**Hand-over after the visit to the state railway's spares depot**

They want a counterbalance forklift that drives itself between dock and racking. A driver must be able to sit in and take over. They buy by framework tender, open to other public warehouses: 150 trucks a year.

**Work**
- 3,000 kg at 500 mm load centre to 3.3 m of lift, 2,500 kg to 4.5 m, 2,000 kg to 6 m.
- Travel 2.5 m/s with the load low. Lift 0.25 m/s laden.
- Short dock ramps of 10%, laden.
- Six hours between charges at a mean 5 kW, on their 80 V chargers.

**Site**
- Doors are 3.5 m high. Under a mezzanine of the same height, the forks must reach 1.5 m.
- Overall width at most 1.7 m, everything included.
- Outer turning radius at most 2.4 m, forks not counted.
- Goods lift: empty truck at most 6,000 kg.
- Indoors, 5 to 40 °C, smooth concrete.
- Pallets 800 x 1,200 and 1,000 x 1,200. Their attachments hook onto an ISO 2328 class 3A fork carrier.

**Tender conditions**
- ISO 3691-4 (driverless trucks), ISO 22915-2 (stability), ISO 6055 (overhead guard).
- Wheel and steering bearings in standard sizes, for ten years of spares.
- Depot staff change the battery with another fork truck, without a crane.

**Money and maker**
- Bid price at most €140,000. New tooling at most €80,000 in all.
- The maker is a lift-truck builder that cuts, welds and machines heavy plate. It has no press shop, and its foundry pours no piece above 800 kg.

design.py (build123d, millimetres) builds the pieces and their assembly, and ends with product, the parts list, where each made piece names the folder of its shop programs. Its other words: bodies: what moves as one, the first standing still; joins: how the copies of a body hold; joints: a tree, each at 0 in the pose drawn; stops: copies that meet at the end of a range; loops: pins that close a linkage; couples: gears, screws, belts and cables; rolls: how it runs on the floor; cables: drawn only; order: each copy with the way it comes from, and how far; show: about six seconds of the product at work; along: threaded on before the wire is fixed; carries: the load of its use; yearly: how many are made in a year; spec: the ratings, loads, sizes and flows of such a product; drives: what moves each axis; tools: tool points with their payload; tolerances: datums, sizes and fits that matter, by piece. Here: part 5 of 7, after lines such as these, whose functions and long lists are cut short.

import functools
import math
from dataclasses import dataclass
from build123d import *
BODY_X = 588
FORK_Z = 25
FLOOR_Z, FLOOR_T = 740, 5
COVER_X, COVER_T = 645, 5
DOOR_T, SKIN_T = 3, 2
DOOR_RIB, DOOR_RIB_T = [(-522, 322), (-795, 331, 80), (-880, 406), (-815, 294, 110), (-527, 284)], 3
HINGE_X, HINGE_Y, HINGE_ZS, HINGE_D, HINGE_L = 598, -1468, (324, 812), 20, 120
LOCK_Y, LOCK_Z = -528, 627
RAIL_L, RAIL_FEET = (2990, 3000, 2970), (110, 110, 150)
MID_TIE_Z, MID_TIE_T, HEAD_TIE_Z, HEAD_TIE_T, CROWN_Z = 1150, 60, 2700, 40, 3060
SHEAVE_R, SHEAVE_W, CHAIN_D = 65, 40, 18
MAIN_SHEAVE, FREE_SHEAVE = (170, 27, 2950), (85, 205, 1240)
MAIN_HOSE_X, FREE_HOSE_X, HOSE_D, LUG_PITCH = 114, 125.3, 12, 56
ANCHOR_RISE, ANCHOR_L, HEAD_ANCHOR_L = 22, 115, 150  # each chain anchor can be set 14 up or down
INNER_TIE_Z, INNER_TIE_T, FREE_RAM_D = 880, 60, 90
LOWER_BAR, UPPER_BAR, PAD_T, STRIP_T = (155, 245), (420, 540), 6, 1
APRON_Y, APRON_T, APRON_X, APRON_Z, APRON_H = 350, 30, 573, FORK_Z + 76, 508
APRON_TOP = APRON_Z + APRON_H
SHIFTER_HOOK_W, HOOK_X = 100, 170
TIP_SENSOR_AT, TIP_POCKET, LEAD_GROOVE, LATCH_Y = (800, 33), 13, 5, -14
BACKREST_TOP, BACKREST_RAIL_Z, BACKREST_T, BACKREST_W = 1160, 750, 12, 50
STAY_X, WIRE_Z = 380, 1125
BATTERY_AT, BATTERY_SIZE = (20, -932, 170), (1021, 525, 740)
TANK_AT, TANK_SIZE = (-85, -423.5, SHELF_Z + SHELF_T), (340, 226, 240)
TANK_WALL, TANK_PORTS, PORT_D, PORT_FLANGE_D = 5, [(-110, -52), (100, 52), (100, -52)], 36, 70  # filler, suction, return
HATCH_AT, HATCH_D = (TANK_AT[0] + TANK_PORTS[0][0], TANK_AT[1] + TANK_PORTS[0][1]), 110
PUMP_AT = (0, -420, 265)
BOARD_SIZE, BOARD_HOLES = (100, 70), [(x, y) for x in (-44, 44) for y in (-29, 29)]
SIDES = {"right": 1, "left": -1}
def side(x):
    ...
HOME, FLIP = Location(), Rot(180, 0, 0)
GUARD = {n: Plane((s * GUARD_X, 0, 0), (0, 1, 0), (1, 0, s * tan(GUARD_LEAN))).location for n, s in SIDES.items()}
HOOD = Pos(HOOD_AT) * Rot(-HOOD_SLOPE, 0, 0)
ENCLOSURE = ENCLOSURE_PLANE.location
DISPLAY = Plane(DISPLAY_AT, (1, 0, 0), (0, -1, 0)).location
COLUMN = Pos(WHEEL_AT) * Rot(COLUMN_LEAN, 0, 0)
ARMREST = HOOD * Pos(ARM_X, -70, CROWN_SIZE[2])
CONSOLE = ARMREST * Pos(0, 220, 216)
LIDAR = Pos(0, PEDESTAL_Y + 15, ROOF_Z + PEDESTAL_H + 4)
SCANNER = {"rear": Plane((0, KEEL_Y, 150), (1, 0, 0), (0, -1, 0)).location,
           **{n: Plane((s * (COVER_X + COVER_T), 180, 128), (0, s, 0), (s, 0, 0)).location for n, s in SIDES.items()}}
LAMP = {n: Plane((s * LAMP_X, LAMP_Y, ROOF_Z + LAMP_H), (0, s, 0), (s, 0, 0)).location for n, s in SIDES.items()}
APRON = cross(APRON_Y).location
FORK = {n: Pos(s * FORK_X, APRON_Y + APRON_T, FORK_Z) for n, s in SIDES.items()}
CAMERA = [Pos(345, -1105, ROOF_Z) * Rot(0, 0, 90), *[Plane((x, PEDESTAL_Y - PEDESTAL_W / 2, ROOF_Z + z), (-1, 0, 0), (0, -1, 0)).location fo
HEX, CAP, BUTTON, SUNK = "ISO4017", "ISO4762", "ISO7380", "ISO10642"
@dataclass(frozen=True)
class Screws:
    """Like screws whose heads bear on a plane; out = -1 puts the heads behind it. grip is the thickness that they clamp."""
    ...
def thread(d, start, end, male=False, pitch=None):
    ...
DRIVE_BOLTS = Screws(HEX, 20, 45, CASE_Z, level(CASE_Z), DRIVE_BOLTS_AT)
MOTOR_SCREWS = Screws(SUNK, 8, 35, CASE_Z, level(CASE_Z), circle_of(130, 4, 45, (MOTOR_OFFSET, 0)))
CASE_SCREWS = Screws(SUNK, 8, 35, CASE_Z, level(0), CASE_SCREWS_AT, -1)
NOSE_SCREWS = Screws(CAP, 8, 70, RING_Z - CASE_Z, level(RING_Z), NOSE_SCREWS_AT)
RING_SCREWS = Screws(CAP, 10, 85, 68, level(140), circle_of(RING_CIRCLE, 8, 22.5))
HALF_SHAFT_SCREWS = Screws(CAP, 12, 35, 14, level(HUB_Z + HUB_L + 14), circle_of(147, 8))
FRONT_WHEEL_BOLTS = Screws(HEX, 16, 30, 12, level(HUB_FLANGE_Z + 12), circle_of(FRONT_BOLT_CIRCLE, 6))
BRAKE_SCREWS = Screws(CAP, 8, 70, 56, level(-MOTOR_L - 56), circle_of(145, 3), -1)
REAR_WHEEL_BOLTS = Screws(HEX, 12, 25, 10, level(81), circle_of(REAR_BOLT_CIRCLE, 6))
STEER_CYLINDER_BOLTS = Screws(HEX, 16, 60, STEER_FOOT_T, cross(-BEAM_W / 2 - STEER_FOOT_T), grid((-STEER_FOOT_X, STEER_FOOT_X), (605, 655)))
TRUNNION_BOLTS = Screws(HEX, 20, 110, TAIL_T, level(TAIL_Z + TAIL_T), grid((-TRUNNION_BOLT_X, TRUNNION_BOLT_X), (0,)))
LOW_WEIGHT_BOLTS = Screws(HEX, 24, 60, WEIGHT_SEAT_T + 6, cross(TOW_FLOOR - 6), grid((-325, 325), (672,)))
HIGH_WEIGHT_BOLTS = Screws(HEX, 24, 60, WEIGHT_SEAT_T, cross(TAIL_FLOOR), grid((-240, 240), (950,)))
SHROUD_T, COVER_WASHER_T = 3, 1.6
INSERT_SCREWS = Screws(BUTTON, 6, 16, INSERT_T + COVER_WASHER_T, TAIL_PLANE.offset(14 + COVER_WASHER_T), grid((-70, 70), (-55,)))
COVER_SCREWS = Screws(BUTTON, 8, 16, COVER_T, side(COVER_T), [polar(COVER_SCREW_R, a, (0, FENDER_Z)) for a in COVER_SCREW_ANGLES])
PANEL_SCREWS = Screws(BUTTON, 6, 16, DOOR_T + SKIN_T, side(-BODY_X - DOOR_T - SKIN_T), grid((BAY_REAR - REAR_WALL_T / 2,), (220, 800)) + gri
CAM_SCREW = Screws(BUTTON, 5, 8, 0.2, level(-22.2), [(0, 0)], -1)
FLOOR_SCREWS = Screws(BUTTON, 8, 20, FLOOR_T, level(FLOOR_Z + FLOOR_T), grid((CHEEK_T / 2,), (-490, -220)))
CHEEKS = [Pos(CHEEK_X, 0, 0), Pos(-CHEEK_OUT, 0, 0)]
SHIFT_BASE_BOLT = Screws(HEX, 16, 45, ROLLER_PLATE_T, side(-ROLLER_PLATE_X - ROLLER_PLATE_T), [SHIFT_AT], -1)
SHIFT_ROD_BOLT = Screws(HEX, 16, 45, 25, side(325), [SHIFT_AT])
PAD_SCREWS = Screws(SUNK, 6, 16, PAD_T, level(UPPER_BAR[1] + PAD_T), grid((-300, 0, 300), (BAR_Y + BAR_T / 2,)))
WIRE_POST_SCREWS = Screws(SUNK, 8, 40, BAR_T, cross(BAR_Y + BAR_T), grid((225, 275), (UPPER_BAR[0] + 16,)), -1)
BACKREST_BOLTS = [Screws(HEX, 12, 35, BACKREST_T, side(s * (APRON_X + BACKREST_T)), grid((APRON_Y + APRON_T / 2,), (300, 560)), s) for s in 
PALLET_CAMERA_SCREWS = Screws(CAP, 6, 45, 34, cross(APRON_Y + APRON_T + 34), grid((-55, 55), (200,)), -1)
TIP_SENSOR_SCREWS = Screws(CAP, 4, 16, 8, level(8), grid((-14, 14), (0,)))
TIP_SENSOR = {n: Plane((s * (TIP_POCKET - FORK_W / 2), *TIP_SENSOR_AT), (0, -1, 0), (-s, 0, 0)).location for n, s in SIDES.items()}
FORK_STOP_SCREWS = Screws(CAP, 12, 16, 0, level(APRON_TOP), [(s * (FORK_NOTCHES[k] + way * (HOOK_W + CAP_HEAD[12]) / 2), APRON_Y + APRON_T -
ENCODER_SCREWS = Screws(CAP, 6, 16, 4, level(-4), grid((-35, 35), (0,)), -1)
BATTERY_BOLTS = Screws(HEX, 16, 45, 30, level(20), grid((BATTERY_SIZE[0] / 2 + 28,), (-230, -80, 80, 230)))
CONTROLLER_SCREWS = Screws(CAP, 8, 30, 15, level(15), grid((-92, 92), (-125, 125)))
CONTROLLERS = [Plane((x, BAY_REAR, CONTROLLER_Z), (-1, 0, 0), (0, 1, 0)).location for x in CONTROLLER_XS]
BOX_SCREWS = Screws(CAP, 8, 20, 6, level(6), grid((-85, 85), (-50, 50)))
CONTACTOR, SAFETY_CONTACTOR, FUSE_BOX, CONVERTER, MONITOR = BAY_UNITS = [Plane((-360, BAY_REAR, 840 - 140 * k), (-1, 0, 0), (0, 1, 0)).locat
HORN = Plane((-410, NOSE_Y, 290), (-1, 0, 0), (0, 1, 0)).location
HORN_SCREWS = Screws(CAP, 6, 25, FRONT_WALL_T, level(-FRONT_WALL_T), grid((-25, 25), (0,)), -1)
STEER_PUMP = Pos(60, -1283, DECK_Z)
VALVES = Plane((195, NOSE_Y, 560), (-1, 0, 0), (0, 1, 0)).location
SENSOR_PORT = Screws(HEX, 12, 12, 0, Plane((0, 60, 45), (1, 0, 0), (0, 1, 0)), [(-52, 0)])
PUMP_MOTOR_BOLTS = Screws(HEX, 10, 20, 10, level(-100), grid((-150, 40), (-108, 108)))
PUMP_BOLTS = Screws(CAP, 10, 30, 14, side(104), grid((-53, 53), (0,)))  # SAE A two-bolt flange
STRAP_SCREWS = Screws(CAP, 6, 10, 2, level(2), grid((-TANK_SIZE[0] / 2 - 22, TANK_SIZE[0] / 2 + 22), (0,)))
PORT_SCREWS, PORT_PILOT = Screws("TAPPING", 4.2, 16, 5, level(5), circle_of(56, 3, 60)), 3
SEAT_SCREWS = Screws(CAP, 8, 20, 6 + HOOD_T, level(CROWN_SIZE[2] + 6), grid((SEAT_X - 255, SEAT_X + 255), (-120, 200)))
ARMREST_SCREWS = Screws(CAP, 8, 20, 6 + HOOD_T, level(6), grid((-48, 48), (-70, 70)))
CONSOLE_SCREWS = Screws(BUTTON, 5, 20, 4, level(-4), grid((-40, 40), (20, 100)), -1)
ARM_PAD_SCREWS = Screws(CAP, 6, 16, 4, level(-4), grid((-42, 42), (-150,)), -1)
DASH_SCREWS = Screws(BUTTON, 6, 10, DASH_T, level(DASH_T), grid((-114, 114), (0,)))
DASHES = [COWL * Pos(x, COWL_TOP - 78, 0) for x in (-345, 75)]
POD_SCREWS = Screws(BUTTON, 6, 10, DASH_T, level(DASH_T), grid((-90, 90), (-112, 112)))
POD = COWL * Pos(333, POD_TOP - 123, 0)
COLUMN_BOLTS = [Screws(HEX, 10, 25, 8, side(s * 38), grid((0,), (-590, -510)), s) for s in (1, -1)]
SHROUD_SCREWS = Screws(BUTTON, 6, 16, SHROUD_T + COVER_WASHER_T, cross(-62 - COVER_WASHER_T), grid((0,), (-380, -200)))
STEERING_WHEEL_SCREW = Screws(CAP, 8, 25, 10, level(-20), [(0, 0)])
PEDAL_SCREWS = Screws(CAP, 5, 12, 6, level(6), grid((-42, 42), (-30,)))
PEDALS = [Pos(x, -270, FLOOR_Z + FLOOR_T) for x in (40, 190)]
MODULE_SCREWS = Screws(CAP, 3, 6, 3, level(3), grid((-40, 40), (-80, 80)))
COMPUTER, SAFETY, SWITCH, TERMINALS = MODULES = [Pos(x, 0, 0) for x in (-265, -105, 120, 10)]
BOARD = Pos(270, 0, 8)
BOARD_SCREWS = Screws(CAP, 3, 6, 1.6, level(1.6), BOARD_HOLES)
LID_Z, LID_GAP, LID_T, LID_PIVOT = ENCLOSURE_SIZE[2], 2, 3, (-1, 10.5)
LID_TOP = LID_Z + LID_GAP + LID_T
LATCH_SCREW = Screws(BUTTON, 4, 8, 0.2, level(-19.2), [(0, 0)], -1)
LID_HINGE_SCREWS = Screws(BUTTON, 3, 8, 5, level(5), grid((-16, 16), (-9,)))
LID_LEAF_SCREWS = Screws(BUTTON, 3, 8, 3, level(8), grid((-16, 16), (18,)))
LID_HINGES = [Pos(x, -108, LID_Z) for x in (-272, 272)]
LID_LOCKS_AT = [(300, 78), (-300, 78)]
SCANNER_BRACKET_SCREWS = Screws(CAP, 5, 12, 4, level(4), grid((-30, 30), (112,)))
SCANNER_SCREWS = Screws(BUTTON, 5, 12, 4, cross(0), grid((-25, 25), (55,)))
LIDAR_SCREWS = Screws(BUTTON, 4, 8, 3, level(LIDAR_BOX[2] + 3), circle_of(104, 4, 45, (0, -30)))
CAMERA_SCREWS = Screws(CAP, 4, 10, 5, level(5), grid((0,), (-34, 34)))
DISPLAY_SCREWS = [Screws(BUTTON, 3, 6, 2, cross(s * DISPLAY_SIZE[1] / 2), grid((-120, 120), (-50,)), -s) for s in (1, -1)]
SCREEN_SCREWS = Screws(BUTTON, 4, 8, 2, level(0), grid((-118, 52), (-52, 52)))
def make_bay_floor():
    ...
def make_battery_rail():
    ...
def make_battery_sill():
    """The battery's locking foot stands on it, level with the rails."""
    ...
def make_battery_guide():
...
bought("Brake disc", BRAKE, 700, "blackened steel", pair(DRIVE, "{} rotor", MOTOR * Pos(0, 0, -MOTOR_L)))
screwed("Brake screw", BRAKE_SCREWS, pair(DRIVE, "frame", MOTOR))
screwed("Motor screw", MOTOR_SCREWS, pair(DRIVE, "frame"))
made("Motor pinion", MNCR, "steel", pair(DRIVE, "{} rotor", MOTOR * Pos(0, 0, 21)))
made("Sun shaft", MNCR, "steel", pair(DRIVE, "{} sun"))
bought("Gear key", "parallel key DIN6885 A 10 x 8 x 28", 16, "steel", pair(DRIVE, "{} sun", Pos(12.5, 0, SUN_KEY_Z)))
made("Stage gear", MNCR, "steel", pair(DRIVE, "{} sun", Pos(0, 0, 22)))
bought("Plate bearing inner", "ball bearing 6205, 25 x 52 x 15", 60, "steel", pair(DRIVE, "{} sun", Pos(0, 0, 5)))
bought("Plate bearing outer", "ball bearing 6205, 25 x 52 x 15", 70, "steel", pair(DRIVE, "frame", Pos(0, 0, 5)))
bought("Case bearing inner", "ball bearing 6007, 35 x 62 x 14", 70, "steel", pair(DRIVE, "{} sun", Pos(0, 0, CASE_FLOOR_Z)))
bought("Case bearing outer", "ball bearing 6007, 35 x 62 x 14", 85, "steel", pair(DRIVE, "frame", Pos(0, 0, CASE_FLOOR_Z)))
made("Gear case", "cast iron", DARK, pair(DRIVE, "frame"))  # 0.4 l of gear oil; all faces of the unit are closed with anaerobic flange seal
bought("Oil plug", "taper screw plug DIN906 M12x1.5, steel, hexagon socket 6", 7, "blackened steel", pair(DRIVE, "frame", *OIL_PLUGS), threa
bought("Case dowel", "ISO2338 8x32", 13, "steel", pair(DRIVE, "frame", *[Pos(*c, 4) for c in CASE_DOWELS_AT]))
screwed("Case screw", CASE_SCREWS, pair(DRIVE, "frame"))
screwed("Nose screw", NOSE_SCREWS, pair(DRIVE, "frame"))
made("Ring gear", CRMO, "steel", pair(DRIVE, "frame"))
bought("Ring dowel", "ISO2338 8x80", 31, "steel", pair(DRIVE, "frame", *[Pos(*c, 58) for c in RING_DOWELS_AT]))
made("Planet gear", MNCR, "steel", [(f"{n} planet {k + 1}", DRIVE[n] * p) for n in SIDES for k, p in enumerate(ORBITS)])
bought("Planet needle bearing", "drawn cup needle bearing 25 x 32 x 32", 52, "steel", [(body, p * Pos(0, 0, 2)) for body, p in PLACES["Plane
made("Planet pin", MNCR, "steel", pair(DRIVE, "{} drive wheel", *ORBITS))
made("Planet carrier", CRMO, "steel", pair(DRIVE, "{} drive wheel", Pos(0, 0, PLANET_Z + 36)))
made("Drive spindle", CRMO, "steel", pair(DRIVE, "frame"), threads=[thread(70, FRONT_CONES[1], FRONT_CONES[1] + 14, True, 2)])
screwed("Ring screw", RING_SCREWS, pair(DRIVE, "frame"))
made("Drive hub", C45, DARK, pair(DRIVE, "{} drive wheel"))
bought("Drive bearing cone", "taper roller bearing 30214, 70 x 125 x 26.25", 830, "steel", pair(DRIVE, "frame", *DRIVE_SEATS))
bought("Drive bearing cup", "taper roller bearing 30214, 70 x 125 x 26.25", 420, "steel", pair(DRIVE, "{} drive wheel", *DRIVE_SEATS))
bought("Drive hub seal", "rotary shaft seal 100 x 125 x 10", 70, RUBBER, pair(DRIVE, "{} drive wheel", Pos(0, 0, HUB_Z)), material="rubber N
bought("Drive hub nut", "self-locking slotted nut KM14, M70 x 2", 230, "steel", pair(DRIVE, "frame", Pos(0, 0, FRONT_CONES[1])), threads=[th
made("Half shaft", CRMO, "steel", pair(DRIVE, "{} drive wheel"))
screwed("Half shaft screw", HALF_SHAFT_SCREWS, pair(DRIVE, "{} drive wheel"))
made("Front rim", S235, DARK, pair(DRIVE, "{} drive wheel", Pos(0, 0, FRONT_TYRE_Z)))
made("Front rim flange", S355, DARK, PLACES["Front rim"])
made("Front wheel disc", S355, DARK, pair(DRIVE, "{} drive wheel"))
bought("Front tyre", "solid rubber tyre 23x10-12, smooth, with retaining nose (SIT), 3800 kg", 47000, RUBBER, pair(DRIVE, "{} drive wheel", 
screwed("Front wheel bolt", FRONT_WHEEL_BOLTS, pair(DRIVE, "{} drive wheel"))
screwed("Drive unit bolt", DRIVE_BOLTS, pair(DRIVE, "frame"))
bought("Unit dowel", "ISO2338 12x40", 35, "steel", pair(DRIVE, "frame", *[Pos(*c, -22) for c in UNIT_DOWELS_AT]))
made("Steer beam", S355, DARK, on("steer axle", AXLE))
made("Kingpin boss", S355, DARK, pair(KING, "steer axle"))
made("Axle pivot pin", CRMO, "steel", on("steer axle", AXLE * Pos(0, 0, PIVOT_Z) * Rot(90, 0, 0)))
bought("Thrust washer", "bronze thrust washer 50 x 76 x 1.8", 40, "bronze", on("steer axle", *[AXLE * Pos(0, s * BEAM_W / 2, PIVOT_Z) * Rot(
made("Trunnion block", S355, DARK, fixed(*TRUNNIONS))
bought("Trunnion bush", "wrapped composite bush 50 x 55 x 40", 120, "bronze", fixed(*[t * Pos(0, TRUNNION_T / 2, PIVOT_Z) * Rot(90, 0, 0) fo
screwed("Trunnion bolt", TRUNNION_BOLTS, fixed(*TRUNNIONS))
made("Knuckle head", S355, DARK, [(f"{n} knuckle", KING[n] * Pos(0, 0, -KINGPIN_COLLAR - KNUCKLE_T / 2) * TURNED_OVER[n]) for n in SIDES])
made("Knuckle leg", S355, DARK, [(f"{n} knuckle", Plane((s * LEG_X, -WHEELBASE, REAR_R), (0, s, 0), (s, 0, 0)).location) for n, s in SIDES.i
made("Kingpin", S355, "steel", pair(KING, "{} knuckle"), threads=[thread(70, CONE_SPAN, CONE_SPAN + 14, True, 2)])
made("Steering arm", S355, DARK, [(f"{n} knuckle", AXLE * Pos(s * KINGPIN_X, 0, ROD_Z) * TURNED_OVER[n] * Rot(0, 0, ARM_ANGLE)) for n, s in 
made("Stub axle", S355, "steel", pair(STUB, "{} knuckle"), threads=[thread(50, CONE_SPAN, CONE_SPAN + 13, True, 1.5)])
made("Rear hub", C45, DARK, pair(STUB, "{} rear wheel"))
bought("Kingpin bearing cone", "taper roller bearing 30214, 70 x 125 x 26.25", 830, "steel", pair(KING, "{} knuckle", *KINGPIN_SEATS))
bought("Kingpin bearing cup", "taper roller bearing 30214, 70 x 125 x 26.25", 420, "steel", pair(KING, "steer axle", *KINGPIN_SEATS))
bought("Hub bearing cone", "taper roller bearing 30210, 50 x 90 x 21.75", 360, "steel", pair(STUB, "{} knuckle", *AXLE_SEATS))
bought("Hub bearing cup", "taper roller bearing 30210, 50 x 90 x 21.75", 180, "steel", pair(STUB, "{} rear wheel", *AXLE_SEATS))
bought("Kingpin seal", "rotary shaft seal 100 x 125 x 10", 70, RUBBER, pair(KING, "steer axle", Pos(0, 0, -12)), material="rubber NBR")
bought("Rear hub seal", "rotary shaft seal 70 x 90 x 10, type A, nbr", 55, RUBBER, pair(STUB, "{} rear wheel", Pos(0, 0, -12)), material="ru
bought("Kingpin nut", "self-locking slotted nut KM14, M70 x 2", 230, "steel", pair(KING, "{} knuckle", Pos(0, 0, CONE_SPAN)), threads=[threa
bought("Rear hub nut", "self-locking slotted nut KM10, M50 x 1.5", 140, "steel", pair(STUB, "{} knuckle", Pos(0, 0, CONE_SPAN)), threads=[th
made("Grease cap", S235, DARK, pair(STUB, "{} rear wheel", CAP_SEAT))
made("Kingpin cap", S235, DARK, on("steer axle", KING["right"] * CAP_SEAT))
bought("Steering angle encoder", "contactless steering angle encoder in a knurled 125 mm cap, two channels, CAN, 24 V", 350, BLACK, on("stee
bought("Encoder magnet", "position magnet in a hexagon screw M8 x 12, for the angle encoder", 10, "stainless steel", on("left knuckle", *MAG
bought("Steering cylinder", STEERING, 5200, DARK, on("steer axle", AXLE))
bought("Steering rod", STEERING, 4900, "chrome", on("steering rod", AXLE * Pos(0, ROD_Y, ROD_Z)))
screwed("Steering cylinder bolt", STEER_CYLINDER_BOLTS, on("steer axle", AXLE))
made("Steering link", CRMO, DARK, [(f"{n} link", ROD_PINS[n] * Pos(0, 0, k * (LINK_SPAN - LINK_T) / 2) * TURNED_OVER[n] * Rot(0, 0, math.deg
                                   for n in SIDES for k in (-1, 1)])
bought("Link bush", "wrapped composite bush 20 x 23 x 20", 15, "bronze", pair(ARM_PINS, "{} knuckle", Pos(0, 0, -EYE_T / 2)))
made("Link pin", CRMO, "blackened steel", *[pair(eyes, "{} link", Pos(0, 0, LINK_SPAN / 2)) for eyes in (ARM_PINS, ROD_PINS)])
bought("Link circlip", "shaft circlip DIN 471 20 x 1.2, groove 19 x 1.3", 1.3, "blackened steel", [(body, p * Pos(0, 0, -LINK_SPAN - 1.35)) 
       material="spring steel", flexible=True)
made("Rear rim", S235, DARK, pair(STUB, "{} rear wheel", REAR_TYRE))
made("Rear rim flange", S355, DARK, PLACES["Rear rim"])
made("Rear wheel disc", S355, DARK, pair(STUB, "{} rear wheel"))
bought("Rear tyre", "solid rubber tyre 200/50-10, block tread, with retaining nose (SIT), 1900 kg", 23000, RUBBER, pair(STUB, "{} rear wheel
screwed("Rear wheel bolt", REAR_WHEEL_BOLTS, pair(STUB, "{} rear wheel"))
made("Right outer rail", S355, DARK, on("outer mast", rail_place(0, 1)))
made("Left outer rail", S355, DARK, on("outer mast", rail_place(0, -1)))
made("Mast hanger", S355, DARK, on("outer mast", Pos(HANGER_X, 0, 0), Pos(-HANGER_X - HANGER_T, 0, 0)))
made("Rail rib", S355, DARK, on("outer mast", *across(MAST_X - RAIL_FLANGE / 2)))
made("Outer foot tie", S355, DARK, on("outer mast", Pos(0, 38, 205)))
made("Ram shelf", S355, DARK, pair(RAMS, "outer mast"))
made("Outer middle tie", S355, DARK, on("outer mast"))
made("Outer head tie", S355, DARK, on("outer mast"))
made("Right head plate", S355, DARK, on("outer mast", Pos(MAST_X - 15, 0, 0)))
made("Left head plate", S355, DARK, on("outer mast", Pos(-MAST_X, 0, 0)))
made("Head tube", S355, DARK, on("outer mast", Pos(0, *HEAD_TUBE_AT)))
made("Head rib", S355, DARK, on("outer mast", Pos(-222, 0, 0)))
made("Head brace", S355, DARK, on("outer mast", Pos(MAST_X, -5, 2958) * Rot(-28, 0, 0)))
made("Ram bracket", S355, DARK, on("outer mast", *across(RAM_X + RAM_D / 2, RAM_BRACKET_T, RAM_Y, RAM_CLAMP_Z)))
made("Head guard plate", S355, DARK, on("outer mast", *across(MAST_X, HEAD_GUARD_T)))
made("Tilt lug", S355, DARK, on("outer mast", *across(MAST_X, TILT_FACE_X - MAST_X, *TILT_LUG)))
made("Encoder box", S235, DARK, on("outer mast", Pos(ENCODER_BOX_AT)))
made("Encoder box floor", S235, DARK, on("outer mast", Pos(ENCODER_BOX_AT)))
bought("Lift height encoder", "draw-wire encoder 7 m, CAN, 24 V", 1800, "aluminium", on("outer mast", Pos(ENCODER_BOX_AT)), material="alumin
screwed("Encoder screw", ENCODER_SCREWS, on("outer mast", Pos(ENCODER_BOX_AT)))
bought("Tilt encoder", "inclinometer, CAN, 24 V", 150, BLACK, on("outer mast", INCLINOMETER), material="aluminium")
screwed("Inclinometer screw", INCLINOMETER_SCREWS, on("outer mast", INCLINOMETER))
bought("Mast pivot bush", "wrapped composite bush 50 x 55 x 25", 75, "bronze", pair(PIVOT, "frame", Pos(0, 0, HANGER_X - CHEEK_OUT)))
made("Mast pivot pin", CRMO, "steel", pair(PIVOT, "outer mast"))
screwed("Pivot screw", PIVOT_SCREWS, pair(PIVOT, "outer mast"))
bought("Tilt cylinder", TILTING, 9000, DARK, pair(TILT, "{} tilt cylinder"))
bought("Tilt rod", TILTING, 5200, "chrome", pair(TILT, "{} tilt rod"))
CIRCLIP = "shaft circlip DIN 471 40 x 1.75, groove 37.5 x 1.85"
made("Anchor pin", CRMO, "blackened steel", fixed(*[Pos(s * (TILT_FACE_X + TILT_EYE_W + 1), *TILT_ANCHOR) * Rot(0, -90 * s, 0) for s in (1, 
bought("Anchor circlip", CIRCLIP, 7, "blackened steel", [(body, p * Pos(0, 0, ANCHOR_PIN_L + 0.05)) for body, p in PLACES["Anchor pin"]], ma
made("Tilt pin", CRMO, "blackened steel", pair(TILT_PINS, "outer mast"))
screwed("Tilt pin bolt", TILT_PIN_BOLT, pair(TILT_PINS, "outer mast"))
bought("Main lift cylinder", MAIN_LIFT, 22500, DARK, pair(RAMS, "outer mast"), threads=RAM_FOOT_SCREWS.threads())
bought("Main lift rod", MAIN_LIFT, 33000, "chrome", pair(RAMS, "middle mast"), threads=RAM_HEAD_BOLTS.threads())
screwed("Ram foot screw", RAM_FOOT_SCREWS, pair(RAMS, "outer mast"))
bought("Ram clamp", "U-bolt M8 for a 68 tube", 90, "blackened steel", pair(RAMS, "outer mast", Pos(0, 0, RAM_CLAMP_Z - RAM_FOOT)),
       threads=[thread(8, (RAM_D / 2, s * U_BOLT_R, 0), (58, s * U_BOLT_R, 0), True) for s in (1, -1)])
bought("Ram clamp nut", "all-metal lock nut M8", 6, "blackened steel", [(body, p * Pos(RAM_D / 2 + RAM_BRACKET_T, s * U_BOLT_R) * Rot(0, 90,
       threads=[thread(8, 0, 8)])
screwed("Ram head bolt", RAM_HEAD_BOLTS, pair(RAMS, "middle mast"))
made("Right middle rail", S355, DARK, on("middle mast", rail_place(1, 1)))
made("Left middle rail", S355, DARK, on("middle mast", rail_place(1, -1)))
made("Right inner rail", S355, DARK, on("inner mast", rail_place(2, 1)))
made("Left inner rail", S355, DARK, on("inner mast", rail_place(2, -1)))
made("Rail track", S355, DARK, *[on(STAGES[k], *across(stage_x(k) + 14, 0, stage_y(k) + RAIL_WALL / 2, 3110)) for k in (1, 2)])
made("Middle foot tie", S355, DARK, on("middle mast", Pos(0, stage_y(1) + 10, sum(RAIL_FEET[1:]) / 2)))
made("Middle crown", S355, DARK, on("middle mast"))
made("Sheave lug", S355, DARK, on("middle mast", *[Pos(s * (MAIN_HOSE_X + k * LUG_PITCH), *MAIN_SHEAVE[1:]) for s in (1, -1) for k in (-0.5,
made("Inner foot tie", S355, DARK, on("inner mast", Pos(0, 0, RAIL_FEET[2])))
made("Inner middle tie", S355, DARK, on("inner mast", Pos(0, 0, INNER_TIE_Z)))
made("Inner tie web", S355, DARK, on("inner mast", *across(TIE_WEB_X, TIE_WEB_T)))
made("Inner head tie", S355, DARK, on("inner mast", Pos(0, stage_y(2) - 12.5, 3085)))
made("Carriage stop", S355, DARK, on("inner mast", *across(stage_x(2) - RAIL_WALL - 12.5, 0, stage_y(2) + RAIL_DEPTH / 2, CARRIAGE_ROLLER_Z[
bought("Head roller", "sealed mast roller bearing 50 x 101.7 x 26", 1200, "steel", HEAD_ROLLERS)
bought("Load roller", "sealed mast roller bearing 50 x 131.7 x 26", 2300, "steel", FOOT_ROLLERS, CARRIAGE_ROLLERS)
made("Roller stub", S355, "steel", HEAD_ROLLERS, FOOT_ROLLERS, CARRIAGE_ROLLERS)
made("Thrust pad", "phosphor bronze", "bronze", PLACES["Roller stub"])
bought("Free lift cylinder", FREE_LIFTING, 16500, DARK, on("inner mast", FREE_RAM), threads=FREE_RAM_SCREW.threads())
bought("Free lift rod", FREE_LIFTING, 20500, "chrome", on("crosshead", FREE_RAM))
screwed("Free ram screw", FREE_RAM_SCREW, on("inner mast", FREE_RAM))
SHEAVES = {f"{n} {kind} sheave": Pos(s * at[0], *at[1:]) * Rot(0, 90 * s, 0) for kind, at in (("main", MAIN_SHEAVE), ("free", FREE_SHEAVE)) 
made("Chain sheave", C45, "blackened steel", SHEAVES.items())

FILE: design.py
HOSE_SHEAVES = {f"{n} {kind} hose sheave": Pos(s * x, *at[1:]) * Rot(0, 90 * s, 0) for kind, x, at in (("main", MAIN_HOSE_X, MAIN_SHEAVE), ("free", FREE_HOSE_X, FREE_SHEAVE)) for n, s in SIDES.items()}
made("Hose sheave", "acetal (POM)", BLACK, HOSE_SHEAVES.items())
bought("Sheave bush", "wrapped composite bush 40 x 44 x 40", 78, "bronze", pair(SHEAVES, "{}", Pos(0, 0, -SHEAVE_W / 2)))
made("Sheave pin", CRMO, "steel", on("middle mast", *[SHEAVES[f"{n} main sheave"] * Pos(0, 0, -(SHEAVE_PIN_L + LUG_PITCH) / 2) for n in SIDES]))
made("Crosshead pin", CRMO, "steel", on("crosshead", Pos(-CROSSHEAD_L / 2, *FREE_SHEAVE[1:]) * Rot(0, 90, 0)))
bought("Sheave circlip", CIRCLIP, 7, "blackened steel",
       [(body, p * Pos(0, 0, length + 0.05)) for pin, length in (("Sheave pin", SHEAVE_PIN_L), ("Crosshead pin", CROSSHEAD_L)) for body, p in PLACES[pin]], material="spring steel", flexible=True)
CHAIN_ENDS = {"main": (("outer mast", HEAD_TIE_Z + HEAD_TIE_T, HEAD_TIE_T), ("inner mast", RAIL_FEET[2] + INNER_TIE_T, INNER_TIE_T)),
              "free": (("inner mast", INNER_TIE_Z + INNER_TIE_T, INNER_TIE_T), ("carriage", 225, 40))}  # body, height of the seat, its thickness
ANCHORS = [(body, Pos(s * at[0], at[1] + way * SHEAVE_R, z), t) for kind, at in (("main", MAIN_SHEAVE), ("free", FREE_SHEAVE)) for (body, z, t), way in zip(CHAIN_ENDS[kind], (-1, 1)) for s in (1, -1)]
for name, length, grams, ends in (("Head anchor", HEAD_ANCHOR_L, 420, ANCHORS[:2]), ("Chain anchor", ANCHOR_L, 370, ANCHORS[2:])):
    bought(name, f"leaf chain anchor bolt M16 x {length} for BL644", grams, "blackened steel", [(body, p * Pos(0, 0, ANCHOR_RISE)) for body, p, _ in ends], threads=[thread(16, 0, -length, True)])
bought("Anchor jam nut", "thin hexagon nut M16", 18, "blackened steel", [(body, p) for body, p, _ in ANCHORS], threads=[thread(16, 0, 8)])
bought("Anchor nut", "all-metal lock nut M16, class 10", 36, "blackened steel", [(body, p * Pos(0, 0, -t) * FLIP) for body, p, t in ANCHORS], threads=[thread(16, 0, 16)])

# Carriage, side shifter and forks
SHIFTING = "hydraulic side-shift cylinder 50/25 x 200, 180 bar, with position encoder"
made("Right roller plate", S355, DARK, on("carriage"))
made("Left roller plate", S355, DARK, on("carriage"))
made("Lower carriage bar", S355, DARK, on("carriage"))
made("Upper carriage bar", S355, DARK, on("carriage"))
made("Chain lug", S355, DARK, on("carriage", *across(FREE_SHEAVE[0], 0, FREE_SHEAVE[1] + SHEAVE_R, CHAIN_ENDS["free"][1][1])))
made("Wire post", S235, DARK, on("carriage"))
screwed("Wire post screw", WIRE_POST_SCREWS, on("carriage"))
made("Wire arm", S235, DARK, on("carriage", Pos(0, 0, WIRE_Z)))
made("Slide pad", "acetal (POM)", BLACK, on("carriage"))
screwed("Pad screw", PAD_SCREWS, on("carriage"))
bought("Upper wear strip", "PTFE-lined steel bearing strip 660 x 20 x 1", 100, "bronze", on("carriage"))
bought("Lower wear strip", "PTFE-lined steel bearing strip 660 x 40 x 1", 200, "bronze", on("carriage"))
bought("Shift cylinder", SHIFTING, 2300, DARK, on("carriage"), threads=SHIFT_BASE_BOLT.threads())
bought("Shift rod", SHIFTING, 1450, "chrome", on("fork apron"), threads=SHIFT_ROD_BOLT.threads())
screwed("Shift base bolt", SHIFT_BASE_BOLT, on("carriage"))
screwed("Shift rod bolt", SHIFT_ROD_BOLT, on("fork apron"))
made("Fork apron", S355, DARK, on("fork apron", APRON))
made("Shifter hook", S355, DARK, on("fork apron", *[Pos(k * HOOK_X, APRON_Y, UPPER_BAR[1] + PAD_T) for k in (1, 0, -1)], *[p * Rot(0, 180, 0) for p in across(HOOK_X, 0, APRON_Y, LOWER_BAR[0] - 0.5)]))
made("Shifter lug", S355, DARK, on("fork apron"))
bought("Fork", "forged fork arm ISO 2330, 100 x 45 x 920, class 3A hooks, 1500 kg at 500, prepared for a tip sensor", 51200, DARK, pair(FORK, "{} fork"), material=CRMO,
       threads=[*TIP_SENSOR_SCREWS.threads(*TIP_SENSOR.values()), thread(20, (0, LATCH_Y, APRON_TOP - FORK_Z + 36), (0, LATCH_Y, APRON_TOP - FORK_Z))])
bought("Fork latch", "sprung fork latch pin 16, M20 body", 70, "zinc steel", pair(FORK, "{} fork", Pos(0, LATCH_Y, APRON_TOP - FORK_Z)), threads=[thread(20, 36, 0, True)])
bought("Fork latch pin", "sprung fork latch pin 16, M20 body", 100, "zinc steel", [(f"{body} latch", p) for body, p in PLACES["Fork latch"]])
screwed("Fork stop screw", FORK_STOP_SCREWS, on("fork apron"))
bought("Fork tip sensor", "photoelectric fork-tip sensor 24 V", 30, BLACK, [(f"{n} fork", FORK[n] * TIP_SENSOR[n]) for n in SIDES], material="aluminium")
screwed("Tip sensor screw", TIP_SENSOR_SCREWS, PLACES["Fork tip sensor"])
bought("Pallet camera", "3D pallet camera, Ethernet, 24 V 8 W", 380, BLACK, on("fork apron"), material="aluminium")
screwed("Pallet camera screw", PALLET_CAMERA_SCREWS, on("fork apron"))
made("Backrest hoop", S235, DARK, on("fork apron"))
made("Backrest rail", S235, DARK, on("fork apron", Pos(0, APRON_Y, BACKREST_RAIL_Z)))
made("Backrest upright", S235, DARK, on("fork apron", *[Pos(x, APRON_Y + BACKREST_W / 2, BACKREST_RAIL_Z + 10) for x in range(-450, 451, 180)]))
made("Backrest stay", S235, DARK, on("fork apron", *across(STAY_X, 0, APRON_Y, BACKREST_TOP - 3)))
for bolts in BACKREST_BOLTS:
    screwed("Backrest bolt", bolts, on("fork apron"))

# Power and hydraulics
bought("Battery", "LiFePO4 traction battery 80 V 460 Ah in a ballasted steel tray, with BMS protection, fuse, thermistors, plug and charging socket", 930000, "#303234 paint", fixed(Pos(BATTERY_AT)))
screwed("Battery bolt", BATTERY_BOLTS, fixed(Pos(BATTERY_AT)))
bought("Motor controller", "AC motor controller 80 V 350 A, CAN, two-channel safe torque off, with brake, valve and horn outputs", 4200, BLACK, fixed(*CONTROLLERS), material="aluminium")
screwed("Controller screw", CONTROLLER_SCREWS, fixed(*CONTROLLERS))
bought("Main contactor", "main contactor 80 V 400 A with mirror contact, 425 A fuse and precharge", 2600, BLACK, fixed(CONTACTOR))
bought("Safety contactor", "contactor 80 V 400 A with mirror contact", 2200, BLACK, fixed(SAFETY_CONTACTOR))
bought("Motion monitor", "safe speed and angle monitor with eight safe outputs, CANopen Safety, 24 V 6 W", 700, "yellow plastic", fixed(MONITOR), material="PA6-GF30")
bought("Horn", "horn and travel alarm, two tones, 24 V 24 W", 350, "black paint", fixed(HORN), threads=HORN_SCREWS.threads())
screwed("Horn screw", HORN_SCREWS, fixed(HORN))
bought("Fuse box", "fuse box with plus and minus bars: 80 V 3 x 225 A, 30 A and 10 A; 24 V 15 A and 10 A", 1300, BLACK, fixed(FUSE_BOX), material="PA6-GF30")
bought("Converter", "isolated DC/DC converter 80 V to 24 V 600 W", 1900, "aluminium", fixed(CONVERTER), material="aluminium")
bought("Steering pump", "reversible steering pump set 80 V 1.5 kW, 8.5 l/min, relief 78 bar, with driver and reservoir", 9000, "grey paint", fixed(STEER_PUMP))
bought("Valve block", "proportional valve block, three sections, 24 V, relief 180 bar", 11000, "zinc steel", fixed(VALVES), threads=SENSOR_PORT.threads())  # lift, tilt, side shift
bought("Load sensor", "two-channel pressure and oil temperature sensor 250 bar, M12, 24 V", 80, "stainless steel", fixed(*SENSOR_PORT.places(VALVES)), threads=[thread(12, 0, -SENSOR_PORT.length, True)])
screwed("Unit screw", BOX_SCREWS, fixed(*BAY_UNITS, STEER_PUMP, VALVES))
bought("Pump motor", "AC pump motor 80 V 12 kW at 15% duty, with encoder, SAE A face", 44000, "grey paint", fixed(Pos(PUMP_AT)), threads=PUMP_BOLTS.threads())
screwed("Pump motor bolt", PUMP_MOTOR_BOLTS, fixed(Pos(PUMP_AT)))
bought("Gear pump", "gear pump 19 cm3, 210 bar, SAE A flange", 4200, "aluminium", fixed(Pos(PUMP_AT)), material="aluminium")
screwed("Pump screw", PUMP_BOLTS, fixed(Pos(PUMP_AT)))
made("Oil tank", "HDPE", "white plastic", fixed(Pos(TANK_AT)))
bought("Tank pad", "self-adhesive foam rubber strip 18 x 4, squeezed to 2.5", 5, RUBBER, fixed(Pos(TANK_AT), Pos(TANK_AT) * Rot(0, 0, 180)), material="rubber EPDM")
made("Tank strap", DC01, DARK, fixed(Pos(TANK_AT)))
screwed("Strap screw", STRAP_SCREWS, fixed(Pos(TANK_AT)))
TANK_TOPS = [Pos(TANK_AT) * Pos(*c, TANK_SIZE[2]) for c in TANK_PORTS]
bought("Tank breather", "filler breather with dipstick, three-hole flange and gasket", 90, "yellow plastic", fixed(TANK_TOPS[0]), material="PA6")
bought("Oil filter", "tank-top oil filter 60 l/min with dip pipe, diffuser, three-hole flange and gasket", 400, BLACK, fixed(*TANK_TOPS[1:]), material="PA6")
PIECES["Port screw"] = {"bought": f"TAPPING {PORT_SCREWS.d}x{PORT_SCREWS.length}", "finish": "zinc steel"}
PLACES["Port screw"] = fixed(*PORT_SCREWS.places(*TANK_TOPS))

# Panels and driver's place
HINGE, LOCK = "weld-on bullet hinge 20 x 120, 170 kg a pair", "quarter-turn cam lock 19 x 19, cam 42"
LOCK_PLACE = Plane((BODY_X + DOOR_T, LOCK_Y, LOCK_Z), (0, -1, 0), (1, 0, 0)).location
HINGES = [Plane((HINGE_X - HINGE_D / 2, HINGE_Y, z), (0, 1, 0), (1, 0, 0)).location for z in HINGE_ZS]
bought("Hinge pin half", HINGE, 178, DARK, fixed(*HINGES), material=S235)
bought("Hinge ring", HINGE, 3.4, "brass", fixed(*HINGES), material="brass")
bought("Hinge socket half", HINGE, 103, DARK, on("door", *HINGES), material=S235)
made("Battery door", DC01, "#58595c paint", on("door"))
made("Door skin", DC01, TEAL, on("door"))
made("Hinge leaf", S235, DARK, on("door", *[Pos(BODY_X + DOOR_T + SKIN_T, HINGE_Y, z) for z in HINGE_ZS]))
bought("Lock body", LOCK, 30, "black paint", on("door", LOCK_PLACE), material="zinc", threads=[thread(19, 0, -19, True, 1)])
bought("Lock plug", LOCK, 22, "black paint", on("door lock", LOCK_PLACE), material="zinc", threads=CAM_SCREW.threads())
bought("Lock cam", LOCK, 20, "zinc steel", on("door lock", LOCK_PLACE))
screwed("Cam screw", CAM_SCREW, on("door lock", LOCK_PLACE))
bought("Lock nut", "panel nut M19 x 1", 6, "zinc steel", on("door", LOCK_PLACE * Pos(0, 0, -DOOR_T) * FLIP), threads=[thread(19, 0, 4, pitch=1)])
made("Side panel", DC01, "#58595c paint")
made("Side panel skin", DC01, TEAL)
made("Door rib", DC01, TEAL, zip(("door", "frame"), across(BODY_X + DOOR_T + SKIN_T, DOOR_RIB_T)))
screwed("Panel screw", PANEL_SCREWS)
made("Wheel cover", S235, DARK, fixed(*across(COVER_X, COVER_T)))
screwed("Cover screw", COVER_SCREWS, fixed(Pos(COVER_X, 0, 0)))
screwed("Cover screw", Screws(BUTTON, 8, 16, COVER_T, side(-COVER_X - COVER_T), COVER_SCREWS.centres, -1))
made("Floor plate", S235, "black paint")
screwed("Floor screw", FLOOR_SCREWS, fixed(*CHEEKS))
bought("Hatch plug", "rubber blanking plug for a 110 hole in a 5 wall", 110, RUBBER, fixed(Pos(*HATCH_AT, FLOOR_Z)), material="rubber EPDM")
bought("Pedal", "electronic floor pedal, two Hall channels", 900, RUBBER, fixed(*PEDALS))
screwed("Pedal screw", PEDAL_SCREWS, fixed(*PEDALS))
made("Hood", "ASA", "#58595c plastic", fixed(HOOD))
bought("Seat", "suspension seat with belt and seat switch", 19000, "#2c2d2f plastic", fixed(HOOD))
screwed("Seat screw", SEAT_SCREWS, fixed(HOOD))
bought("Hood sleeve", "steel spacer sleeve 8.4 x 16 x 4.2", 5, "zinc steel", fixed(*[p * Pos(0, 0, -SEAT_SCREWS.grip) for p in SEAT_SCREWS.places(HOOD) + ARMREST_SCREWS.places(ARMREST)]))
made("Armrest foot", S235, DARK, fixed(ARMREST))
made("Armrest strut", S235, DARK, fixed(ARMREST * Plane((0, 0, 6), (1, 0, 0), ARM_RISE).location))
screwed("Strut screw", STRUT_SCREW, PLACES["Armrest strut"])
made("Armrest plate", S235, DARK, fixed(CONSOLE))
screwed("Armrest screw", ARMREST_SCREWS, fixed(ARMREST))
bought("Arm pad", "padded armrest on a tapped steel pan", 450, "#2c2d2f plastic", fixed(CONSOLE), threads=ARM_PAD_SCREWS.threads())
screwed("Arm pad screw", ARM_PAD_SCREWS, fixed(CONSOLE))
made("Armrest console", "ABS", TRIM, fixed(CONSOLE))
screwed("Console screw", CONSOLE_SCREWS, fixed(CONSOLE))
PIECES["Console screw"].update(bought="thread-forming screw for plastics 5 x 20", material="steel", threads=[thread(5, 0, -20, True, -2.2)])
bought("Control lever", "Hall-effect control lever, M16 x 1 bush", 60, BLACK, fixed(*[CONSOLE * Pos(p) for p in LEVERS_AT]), material="PA6", threads=[thread(16, 0, -14, True, 1)])
bought("Lever nut", "panel nut M16 x 1", 5, "zinc steel", [(body, p * Pos(0, 0, -3) * FLIP) for body, p in PLACES["Control lever"]], threads=[thread(16, 0, 4, pitch=1)])
made("Dash cover", "ASA", TRIM, fixed(*DASHES))
screwed("Dash screw", DASH_SCREWS, fixed(*DASHES))
made("Dash pod", "ASA", TRIM, fixed(POD))
screwed("Dash screw", POD_SCREWS, fixed(POD))
STEER_BY_WIRE = "steer-by-wire column with angle encoder and friction feedback, 24 V"

bought("Steering column", STEER_BY_WIRE, 5500, DARK, fixed(COLUMN), threads=[t for s in (*COLUMN_BOLTS, SHROUD_SCREWS) for t in s.threads()])
bought("Steering shaft", STEER_BY_WIRE, 280, "steel", on("steering wheel", COLUMN), threads=STEERING_WHEEL_SCREW.threads())
for bolts in COLUMN_BOLTS:
    screwed("Column bolt", bolts, fixed(COLUMN))
made("Column shroud", "ABS", TRIM, fixed(COLUMN))
screwed("Shroud screw", SHROUD_SCREWS, fixed(COLUMN))
bought("Cover washer", "large washer ISO 7093 6.4 x 18 x 1.6", 3, "blackened steel", fixed(*[p * Pos(0, 0, -COVER_WASHER_T) for p in INSERT_SCREWS.places() + SHROUD_SCREWS.places(COLUMN)]))
bought("Steering wheel", "steering wheel 300 with spinner knob", 1100, BLACK, on("steering wheel", COLUMN), material="PA6-GF30")
screwed("Steering wheel screw", STEERING_WHEEL_SCREW, on("steering wheel", COLUMN))

# Automation kit
LID_LOCKS = {n: ENCLOSURE * Pos(*c, LID_TOP) for n, c in zip(SIDES, LID_LOCKS_AT)}
FRICTION_HINGE, LATCH = "friction hinge 56 x 43, 7 N m", "quarter-turn lever latch M16 x 1, sealed, cam 30"
SERVICE = ENCLOSURE * Pos(-325, -5, LID_TOP)
BUTTONS = [DISPLAY * Pos(*c) for c in DISPLAY_BUTTONS]
bought("Grommet", "rubber grommet 35 for a 42 hole", 9, RUBBER, fixed(*[ENCLOSURE * Pos(*c) for c in ENCLOSURE_WAYS]), material="rubber EPDM")
bought("Vehicle computer", "fanless vehicle computer 24 V 45 W, 2 CAN, 2 RS485, 4 Ethernet", 2400, "aluminium", fixed(ENCLOSURE * COMPUTER), material="aluminium")
bought("Safety controller", "two-channel safety controller 24 V 8 W", 600, "yellow plastic", fixed(ENCLOSURE * SAFETY))
bought("Radio switch", "7-port PoE Ethernet switch with Wi-Fi client, 24 V 10 W, external aerial", 500, "blue paint", fixed(ENCLOSURE * SWITCH))
bought("Terminal block", "24 V distributor with fuses of 5 A, 3 A and 3 A, pluggable", 250, "grey plastic", fixed(ENCLOSURE * TERMINALS), material="PA6")
screwed("Module screw", MODULE_SCREWS, fixed(*[ENCLOSURE * m for m in MODULES]))
bought("Board standoff", "male-female hexagon standoff M3 x 8 + 6, 5.5 across flats, brass", 2, "brass", fixed(*[ENCLOSURE * BOARD * Pos(*c, -8) for c in BOARD_HOLES]), material="brass",
       threads=[thread(3, -0.75, -6, True), thread(3, 8, 2)])
made("Lamp board", "FR4", "green", fixed(ENCLOSURE * BOARD))
screwed("Board screw", BOARD_SCREWS, fixed(ENCLOSURE * BOARD))
made("Enclosure lid", DC01, DARK, on("lid", ENCLOSURE))
bought("Lid seal", "self-adhesive foam rubber seal 3 thick, squeezed to 2", 15, RUBBER, fixed(ENCLOSURE), material="rubber EPDM")
bought("Lid hinge", FRICTION_HINGE, 50, DARK, fixed(*[ENCLOSURE * h for h in LID_HINGES]))
bought("Lid hinge leaf", FRICTION_HINGE, 40, DARK, on("lid", *[ENCLOSURE * h for h in LID_HINGES]))
screwed("Lid hinge screw", LID_HINGE_SCREWS, PLACES["Lid hinge"])
screwed("Lid hinge screw", LID_LEAF_SCREWS, PLACES["Lid hinge leaf"])
bought("Lid latch", LATCH, 30, DARK, pair(LID_LOCKS, "lid"), material="zinc", threads=[thread(16, 0, -16, True, 1)])
bought("Latch lever", LATCH, 100, DARK, [(f"{n} lid latch", LID_LOCKS[n] * Rot(0, 0, 90 - 90 * s)) for n, s in SIDES.items()], material="zinc", threads=LATCH_SCREW.threads())
bought("Latch cam", LATCH, 16, "zinc steel", pair(LID_LOCKS, "{} lid latch"))
screwed("Latch screw", LATCH_SCREW, pair(LID_LOCKS, "{} lid latch"))
bought("Latch nut", "panel nut M16 x 1", 5, "zinc steel", pair(LID_LOCKS, "lid", Pos(0, 0, -LID_T) * FLIP), threads=[thread(16, 0, 4, pitch=1)])
M22 = dict(material="PA6", threads=[thread(22, 0, -20, True, 1.5)])
bought("Service socket", "Ethernet service socket with flap, M22", 90, TRIM, on("lid", SERVICE), **M22)
bought("Emergency stop", "emergency stop button 22 mm, twist release, 2 NC", 60, "red plastic", fixed(BUTTONS[1], ENCLOSURE * STOP_BUTTON), **M22)
bought("Start button", "push button 22 mm, 1 NO, lit 24 V", 45, "#20e080 plastic", fixed(BUTTONS[0]), **M22)
HORN_BUTTON = CONSOLE * Pos(HORN_BUTTON_AT)
bought("Horn button", "push button 22 mm, 1 NO", 40, BLACK, fixed(HORN_BUTTON), **M22)
bought("Mode switch", "selector switch 22 mm, manual or automatic", 50, BLACK, fixed(BUTTONS[2]), **M22)
bought("Green marker lamp", "LED marker lamp M22, green, 24 V 2 W", 70, "#20f080 plastic", fixed(LAMP["right"]), **M22)
bought("Red marker lamp", "LED marker lamp M22, red, 24 V 2 W", 70, "red plastic", fixed(LAMP["left"]), **M22)
AERIAL = ENCLOSURE * Pos(*AERIAL_AT, -3) * FLIP
bought("Aerial", "Wi-Fi puck antenna, 2.4 and 5 GHz, M22 stud", 60, BLACK, fixed(AERIAL), **M22)
bought("Cap grommet", "rubber grommet 14 for a 20 hole", 3, RUBBER, pair(GUARD, "frame", post_top() * Pos(0, -25, 0)), material="rubber EPDM")
bought("Post plug", "rubber blanking plug for a 25 hole", 4, RUBBER, fixed(GUARD["left"] * post_top() * POST_PLUG), material="rubber EPDM")
bought("Lidar box plug", "rubber blanking plug for a 20 hole", 3, RUBBER, fixed(LIDAR * LIDAR_BOX_PLUG), material="rubber EPDM")
bought("Panel nut", "panel nut M22 x 1.5", 4, BLACK, fixed(*[p * Pos(0, 0, -2) * FLIP for p in BUTTONS]), on("lid", SERVICE * Pos(0, 0, -LID_T) * FLIP),
       fixed(ENCLOSURE * STOP_BUTTON * Pos(0, 0, -2) * FLIP, *[p * Pos(0, 0, -3) * FLIP for p in (*LAMP.values(), AERIAL, HORN_BUTTON)]),
       material="PA6", threads=[thread(22, 0, 5, pitch=1.5)])
made("Display box", DC01, DARK, fixed(DISPLAY))
bought("Touch screen", "7 inch touch screen 24 V 7 W", 600, "#141c30 plastic", fixed(DISPLAY), material="aluminium", threads=SCREEN_SCREWS.threads())
screwed("Screen screw", SCREEN_SCREWS, fixed(DISPLAY))
for screws in DISPLAY_SCREWS:
    screwed("Display screw", screws, fixed(DISPLAY))
bought("Navigation lidar", "3D navigation lidar, Ethernet, 24 V 10 W, IP67", 800, "#b82828 plastic", fixed(LIDAR), material="aluminium")
screwed("Lidar screw", LIDAR_SCREWS, fixed(LIDAR))
bought("Camera", "3D obstacle camera on its foot, Ethernet, 24 V 5 W", 260, DARK, fixed(*CAMERA[:2]), material="aluminium")
bought("Spot lamp", "blue warning spot lamp on its foot, 24 V 6 W", 220, DARK, fixed(CAMERA[2]), material="aluminium")
screwed("Camera screw", CAMERA_SCREWS, fixed(*CAMERA))
made("Scanner bracket", S235, DARK, pair(SCANNER, "frame"))
made("Scanner hood", DC01, DARK, pair(SCANNER, "frame", Pos(0, 142, 7) * Rot(25, 0, 0)))
screwed("Scanner bracket screw", SCANNER_BRACKET_SCREWS, pair(SCANNER, "frame"))
bought("Safety scanner", "safety laser scanner, 24 V 4 W", 300, BLACK, pair(SCANNER, "frame"), material="aluminium", threads=SCANNER_SCREWS.threads())
screwed("Scanner screw", SCANNER_SCREWS, pair(SCANNER, "frame"))

if __name__ == "__main__":
    assembly = Compound(children=[
        *copies("Bay floor", make_bay_floor()),  # Bay floor
        *copies("Battery rail", make_battery_rail()),  # Battery rail
        *copies("Battery sill", make_battery_sill()),  # Battery sill
        *copies("Rear bulkhead", make_rear_bulkhead()),  # Rear bulkhead
        *copies("Front bulkhead", make_front_bulkhead()),  # Front bulkhead
        *copies("Bay wall", make_bay_wall()),  # Bay wall
        *copies("Bay portal", make_bay_portal()),  # Bay portal
        *copies("Battery guide", make_battery_guide()),  # Battery guide
        *copies("Battery stop", make_battery_stop()),  # Battery stop
        *copies("Cheek", make_cheek()),  # Cheek
        *copies("Axle tie", make_axle_tie()),  # Axle tie
        *copies("Hose stirrup", make_hose_stirrup()),  # Hose stirrup
        *copies("Tilt anchor", make_tilt_anchor()),  # Tilt anchor
        *copies("Belly plate", make_belly_plate()),  # Belly plate
        *copies("Tank shelf", make_tank_shelf()),  # Tank shelf
        *copies("Shelf bracket", make_shelf_bracket()),  # Shelf bracket
        *copies("Tail plate", make_tail_plate()),  # Tail plate
        *copies("Tail rib", make_tail_rib()),  # Tail rib
        *copies("Tow plate", make_tow_plate()),  # Tow plate
        *copies("Weight slab", make_weight_slab()),  # Weight slab
        *copies("Low slab", make_low_slab()),  # Low slab
        *copies("Rock stop", make_rock_stop()),  # Rock stop
        *copies("Fender", make_fender()),  # Fender
        *copies("Fender flange", make_fender_flange()),  # Fender flange
        *copies("Fender strip", make_fender_strip()),  # Fender strip
        *copies("Step side", make_step_side()),  # Step side
        *copies("Step tread", make_step_tread()),  # Step tread
        *copies("Step wall", make_step_wall()),  # Step wall
        *copies("Hinge lug", make_hinge_lug()),  # Hinge lug
        *copies("Seat bridge", make_seat_bridge()),  # Seat bridge
        *copies("Post gusset", make_post_gusset()),  # Post gusset
        *copies("Right footwell side", make_right_footwell_side()),  # Right footwell side
        *copies("Left footwell side", make_left_footwell_side()),  # Left footwell side
        *copies("Right guard post", make_right_guard_post()),  # Right guard post
        *copies("Left guard post", make_left_guard_post()),  # Left guard post
        *copies("Post cap", make_post_cap()),  # Post cap
        *copies("Guard pillar", make_guard_pillar()),  # Guard pillar
        *copies("Right roof rail", make_right_roof_rail()),  # Right roof rail
        *copies("Left roof rail", make_left_roof_rail()),  # Left roof rail
        *copies("Roof slat", make_roof_slat()),  # Roof slat
        *copies("Roof header", make_roof_header()),  # Roof header
        *copies("Roof plate", make_roof_plate()),  # Roof plate
        *copies("Rear panel", make_rear_panel()),  # Rear panel
        *copies("Cowl plate", make_cowl_plate()),  # Cowl plate
        *copies("Column bracket", make_column_bracket()),  # Column bracket
        *copies("Grab handle", make_grab_handle()),  # Grab handle
        *copies("Enclosure back", make_enclosure_back()),  # Enclosure back
        *copies("Enclosure top", make_enclosure_top()),  # Enclosure top
        *copies("Enclosure bottom", make_enclosure_bottom()),  # Enclosure bottom
        *copies("Enclosure bezel", make_enclosure_bezel()),  # Enclosure bezel
        *copies("Lidar pedestal", make_lidar_pedestal()),  # Lidar pedestal
        *copies("Lidar base", make_lidar_base()),  # Lidar base
        *copies("Lidar box", make_lidar_box()),  # Lidar box
        *copies("Lidar deck", make_lidar_deck()),  # Lidar deck
        *copies("Lamp bracket", make_lamp_bracket()),  # Lamp bracket
        *copies("Display bracket", make_display_bracket()),  # Display bracket
        *copies("Display post", make_display_post()),  # Display post
        *copies("Display leaf", make_display_leaf()),  # Display leaf
        *copies("Display rod", make_display_rod()),  # Display rod
        *copies("Display back", make_display_back()),  # Display back
        *copies("Front grommet", make_front_grommet()),  # Front grommet
        *copies("Rear grommet", make_rear_grommet()),  # Rear grommet
        *copies("Cheek grommet", make_cheek_grommet()),  # Cheek grommet
        *copies("Floor grommet", make_floor_grommet()),  # Floor grommet
        *copies("Cover grommet", make_cover_grommet()),  # Cover grommet
        *copies("Fender grommet", make_fender_grommet()),  # Fender grommet
        *copies("Bridge grommet", make_bridge_grommet()),  # Bridge grommet
        *copies("Display grommet", make_display_grommet()),  # Display grommet
        *copies("Counterweight", make_counterweight()),  # Counterweight
        *copies("Weight washer", make_weight_washer()),  # Weight washer
        *copies("Low weight bolt", screw(LOW_WEIGHT_BOLTS)),  # Low weight bolt
        *copies("High weight bolt", screw(HIGH_WEIGHT_BOLTS)),  # High weight bolt
        *copies("Tail insert", make_tail_insert()),  # Tail insert
        *copies("Insert screw", screw(INSERT_SCREWS)),  # Insert screw
        *copies("Right tail light", make_right_tail_light()),  # Right tail light
        *copies("Left tail light", make_left_tail_light()),  # Left tail light
        *copies("Motor plate", make_motor_plate()),  # Motor plate
        *copies("Traction motor", make_traction_motor()),  # Traction motor
        *copies("Traction rotor", make_traction_rotor()),  # Traction rotor
        *copies("Brake magnet", make_brake_magnet()),  # Brake magnet
        *copies("Brake disc", make_brake_disc()),  # Brake disc
        *copies("Brake screw", screw(BRAKE_SCREWS)),  # Brake screw
        *copies("Motor screw", screw(MOTOR_SCREWS)),  # Motor screw
        *copies("Motor pinion", make_motor_pinion()),  # Motor pinion
        *copies("Sun shaft", make_sun_shaft()),  # Sun shaft
        *copies("Gear key", make_gear_key()),  # Gear key
        *copies("Stage gear", make_stage_gear()),  # Stage gear
        *copies("Plate bearing inner", make_plate_bearing_inner()),  # Plate bearing inner
        *copies("Plate bearing outer", make_plate_bearing_outer()),  # Plate bearing outer
        *copies("Case bearing inner", make_case_bearing_inner()),  # Case bearing inner
        *copies("Case bearing outer", make_case_bearing_outer()),  # Case bearing outer
        *copies("Gear case", make_gear_case()),  # Gear case
        *copies("Oil plug", make_oil_plug()),  # Oil plug
        *copies("Case dowel", make_case_dowel()),  # Case dowel
        *copies("Case screw", screw(CASE_SCREWS)),  # Case screw
        *copies("Nose screw", screw(NOSE_SCREWS)),  # Nose screw
        *copies("Ring gear", make_ring_gear()),  # Ring gear
        *copies("Ring dowel", make_ring_dowel()),  # Ring dowel
        *copies("Planet gear", make_planet_gear()),  # Planet gear
        *copies("Planet needle bearing", make_planet_needle_bearing()),  # Planet needle bearing
        *copies("Planet pin", make_planet_pin()),  # Planet pin
        *copies("Planet carrier", make_planet_carrier()),  # Planet carrier
        *copies("Drive spindle", make_drive_spindle()),  # Drive spindle
        *copies("Ring screw", screw(RING_SCREWS)),  # Ring screw
        *copies("Drive hub", make_drive_hub()),  # Drive hub
        *copies("Drive bearing cone", make_drive_bearing_cone()),  # Drive bearing cone
        *copies("Drive bearing cup", make_drive_bearing_cup()),  # Drive bearing cup
        *copies("Drive hub seal", make_drive_hub_seal()),  # Drive hub seal
        *copies("Drive hub nut", make_drive_hub_nut()),  # Drive hub nut
        *copies("Half shaft", make_half_shaft()),  # Half shaft
        *copies("Half shaft screw", screw(HALF_SHAFT_SCREWS)),  # Half shaft screw
        *copies("Front rim", make_front_rim()),  # Front rim
        *copies("Front rim flange", make_front_rim_flange()),  # Front rim flange
        *copies("Front wheel disc", make_front_wheel_disc()),  # Front wheel disc
        *copies("Front tyre", make_front_tyre()),  # Front tyre
        *copies("Front wheel bolt", screw(FRONT_WHEEL_BOLTS)),  # Front wheel bolt
        *copies("Drive unit bolt", screw(DRIVE_BOLTS)),  # Drive unit bolt
        *copies("Unit dowel", make_unit_dowel()),  # Unit dowel
        *copies("Steer beam", make_steer_beam()),  # Steer beam
        *copies("Kingpin boss", make_kingpin_boss()),  # Kingpin boss
        *copies("Axle pivot pin", make_axle_pivot_pin()),  # Axle pivot pin
        *copies("Thrust washer", make_thrust_washer()),  # Thrust washer
        *copies("Trunnion block", make_trunnion_block()),  # Trunnion block
        *copies("Trunnion bush", make_trunnion_bush()),  # Trunnion bush
        *copies("Trunnion bolt", screw(TRUNNION_BOLTS)),  # Trunnion bolt
        *copies("Knuckle head", make_knuckle_head()),  # Knuckle head
        *copies("Knuckle leg", make_knuckle_leg()),  # Knuckle leg
        *copies("Kingpin", make_kingpin()),  # Kingpin
        *copies("Steering arm", make_steering_arm()),  # Steering arm
        *copies("Stub axle", make_stub_axle()),  # Stub axle
        *copies("Rear hub", make_rear_hub()),  # Rear hub
        *copies("Kingpin bearing cone", make_drive_bearing_cone()),  # Kingpin bearing cone
        *copies("Kingpin bearing cup", make_drive_bearing_cup()),  # Kingpin bearing cup
        *copies("Hub bearing cone", make_axle_bearing_cone()),  # Hub bearing cone
        *copies("Hub bearing cup", make_axle_bearing_cup()),  # Hub bearing cup
        *copies("Kingpin seal", make_drive_hub_seal()),  # Kingpin seal
        *copies("Rear hub seal", make_axle_seal()),  # Rear hub seal
        *copies("Kingpin nut", make_drive_hub_nut()),  # Kingpin nut
        *copies("Rear hub nut", make_axle_nut()),  # Rear hub nut
        *copies("Grease cap", make_grease_cap()),  # Grease cap
        *copies("Kingpin cap", make_kingpin_cap()),  # Kingpin cap
        *copies("Steering angle encoder", make_steering_angle_encoder()),  # Steering angle encoder
        *copies("Encoder magnet", screw(MAGNET_SCREW)),  # Encoder magnet
        *copies("Steering cylinder", make_steering_cylinder()),  # Steering cylinder
        *copies("Steering rod", make_steering_rod()),  # Steering rod
        *copies("Steering cylinder bolt", screw(STEER_CYLINDER_BOLTS)),  # Steering cylinder bolt
        *copies("Steering link", make_steering_link()),  # Steering link
        *copies("Link bush", make_link_bush()),  # Link bush
        *copies("Link pin", make_link_pin()),  # Link pin
        *copies("Link circlip", make_link_circlip()),  # Link circlip
        *copies("Rear rim", make_rear_rim()),  # Rear rim
        *copies("Rear rim flange", make_rear_rim_flange()),  # Rear rim flange
        *copies("Rear wheel disc", make_rear_wheel_disc()),  # Rear wheel disc
        *copies("Rear tyre", make_rear_tyre()),  # Rear tyre
        *copies("Rear wheel bolt", screw(REAR_WHEEL_BOLTS)),  # Rear wheel bolt
        *copies("Right outer rail", make_right_outer_rail()),  # Right outer rail
        *copies("Left outer rail", make_left_outer_rail()),  # Left outer rail
        *copies("Mast hanger", make_mast_hanger()),  # Mast hanger
        *copies("Rail rib", make_rail_rib()),  # Rail rib
        *copies("Outer foot tie", make_outer_foot_tie()),  # Outer foot tie
        *copies("Ram shelf", make_ram_shelf()),  # Ram shelf
        *copies("Outer middle tie", make_outer_middle_tie()),  # Outer middle tie
        *copies("Outer head tie", make_outer_head_tie()),  # Outer head tie
        *copies("Right head plate", make_right_head_plate()),  # Right head plate
        *copies("Left head plate", make_left_head_plate()),  # Left head plate
        *copies("Head tube", make_head_tube()),  # Head tube
        *copies("Head rib", make_head_rib()),  # Head rib
        *copies("Head brace", make_head_brace()),  # Head brace
        *copies("Ram bracket", make_ram_bracket()),  # Ram bracket
        *copies("Head guard plate", make_head_guard_plate()),  # Head guard plate
        *copies("Tilt lug", make_tilt_lug()),  # Tilt lug
        *copies("Encoder box", make_encoder_box()),  # Encoder box
        *copies("Encoder box floor", make_encoder_box_floor()),  # Encoder box floor
        *copies("Lift height encoder", make_lift_height_encoder()),  # Lift height encoder
        *copies("Encoder screw", screw(ENCODER_SCREWS)),  # Encoder screw
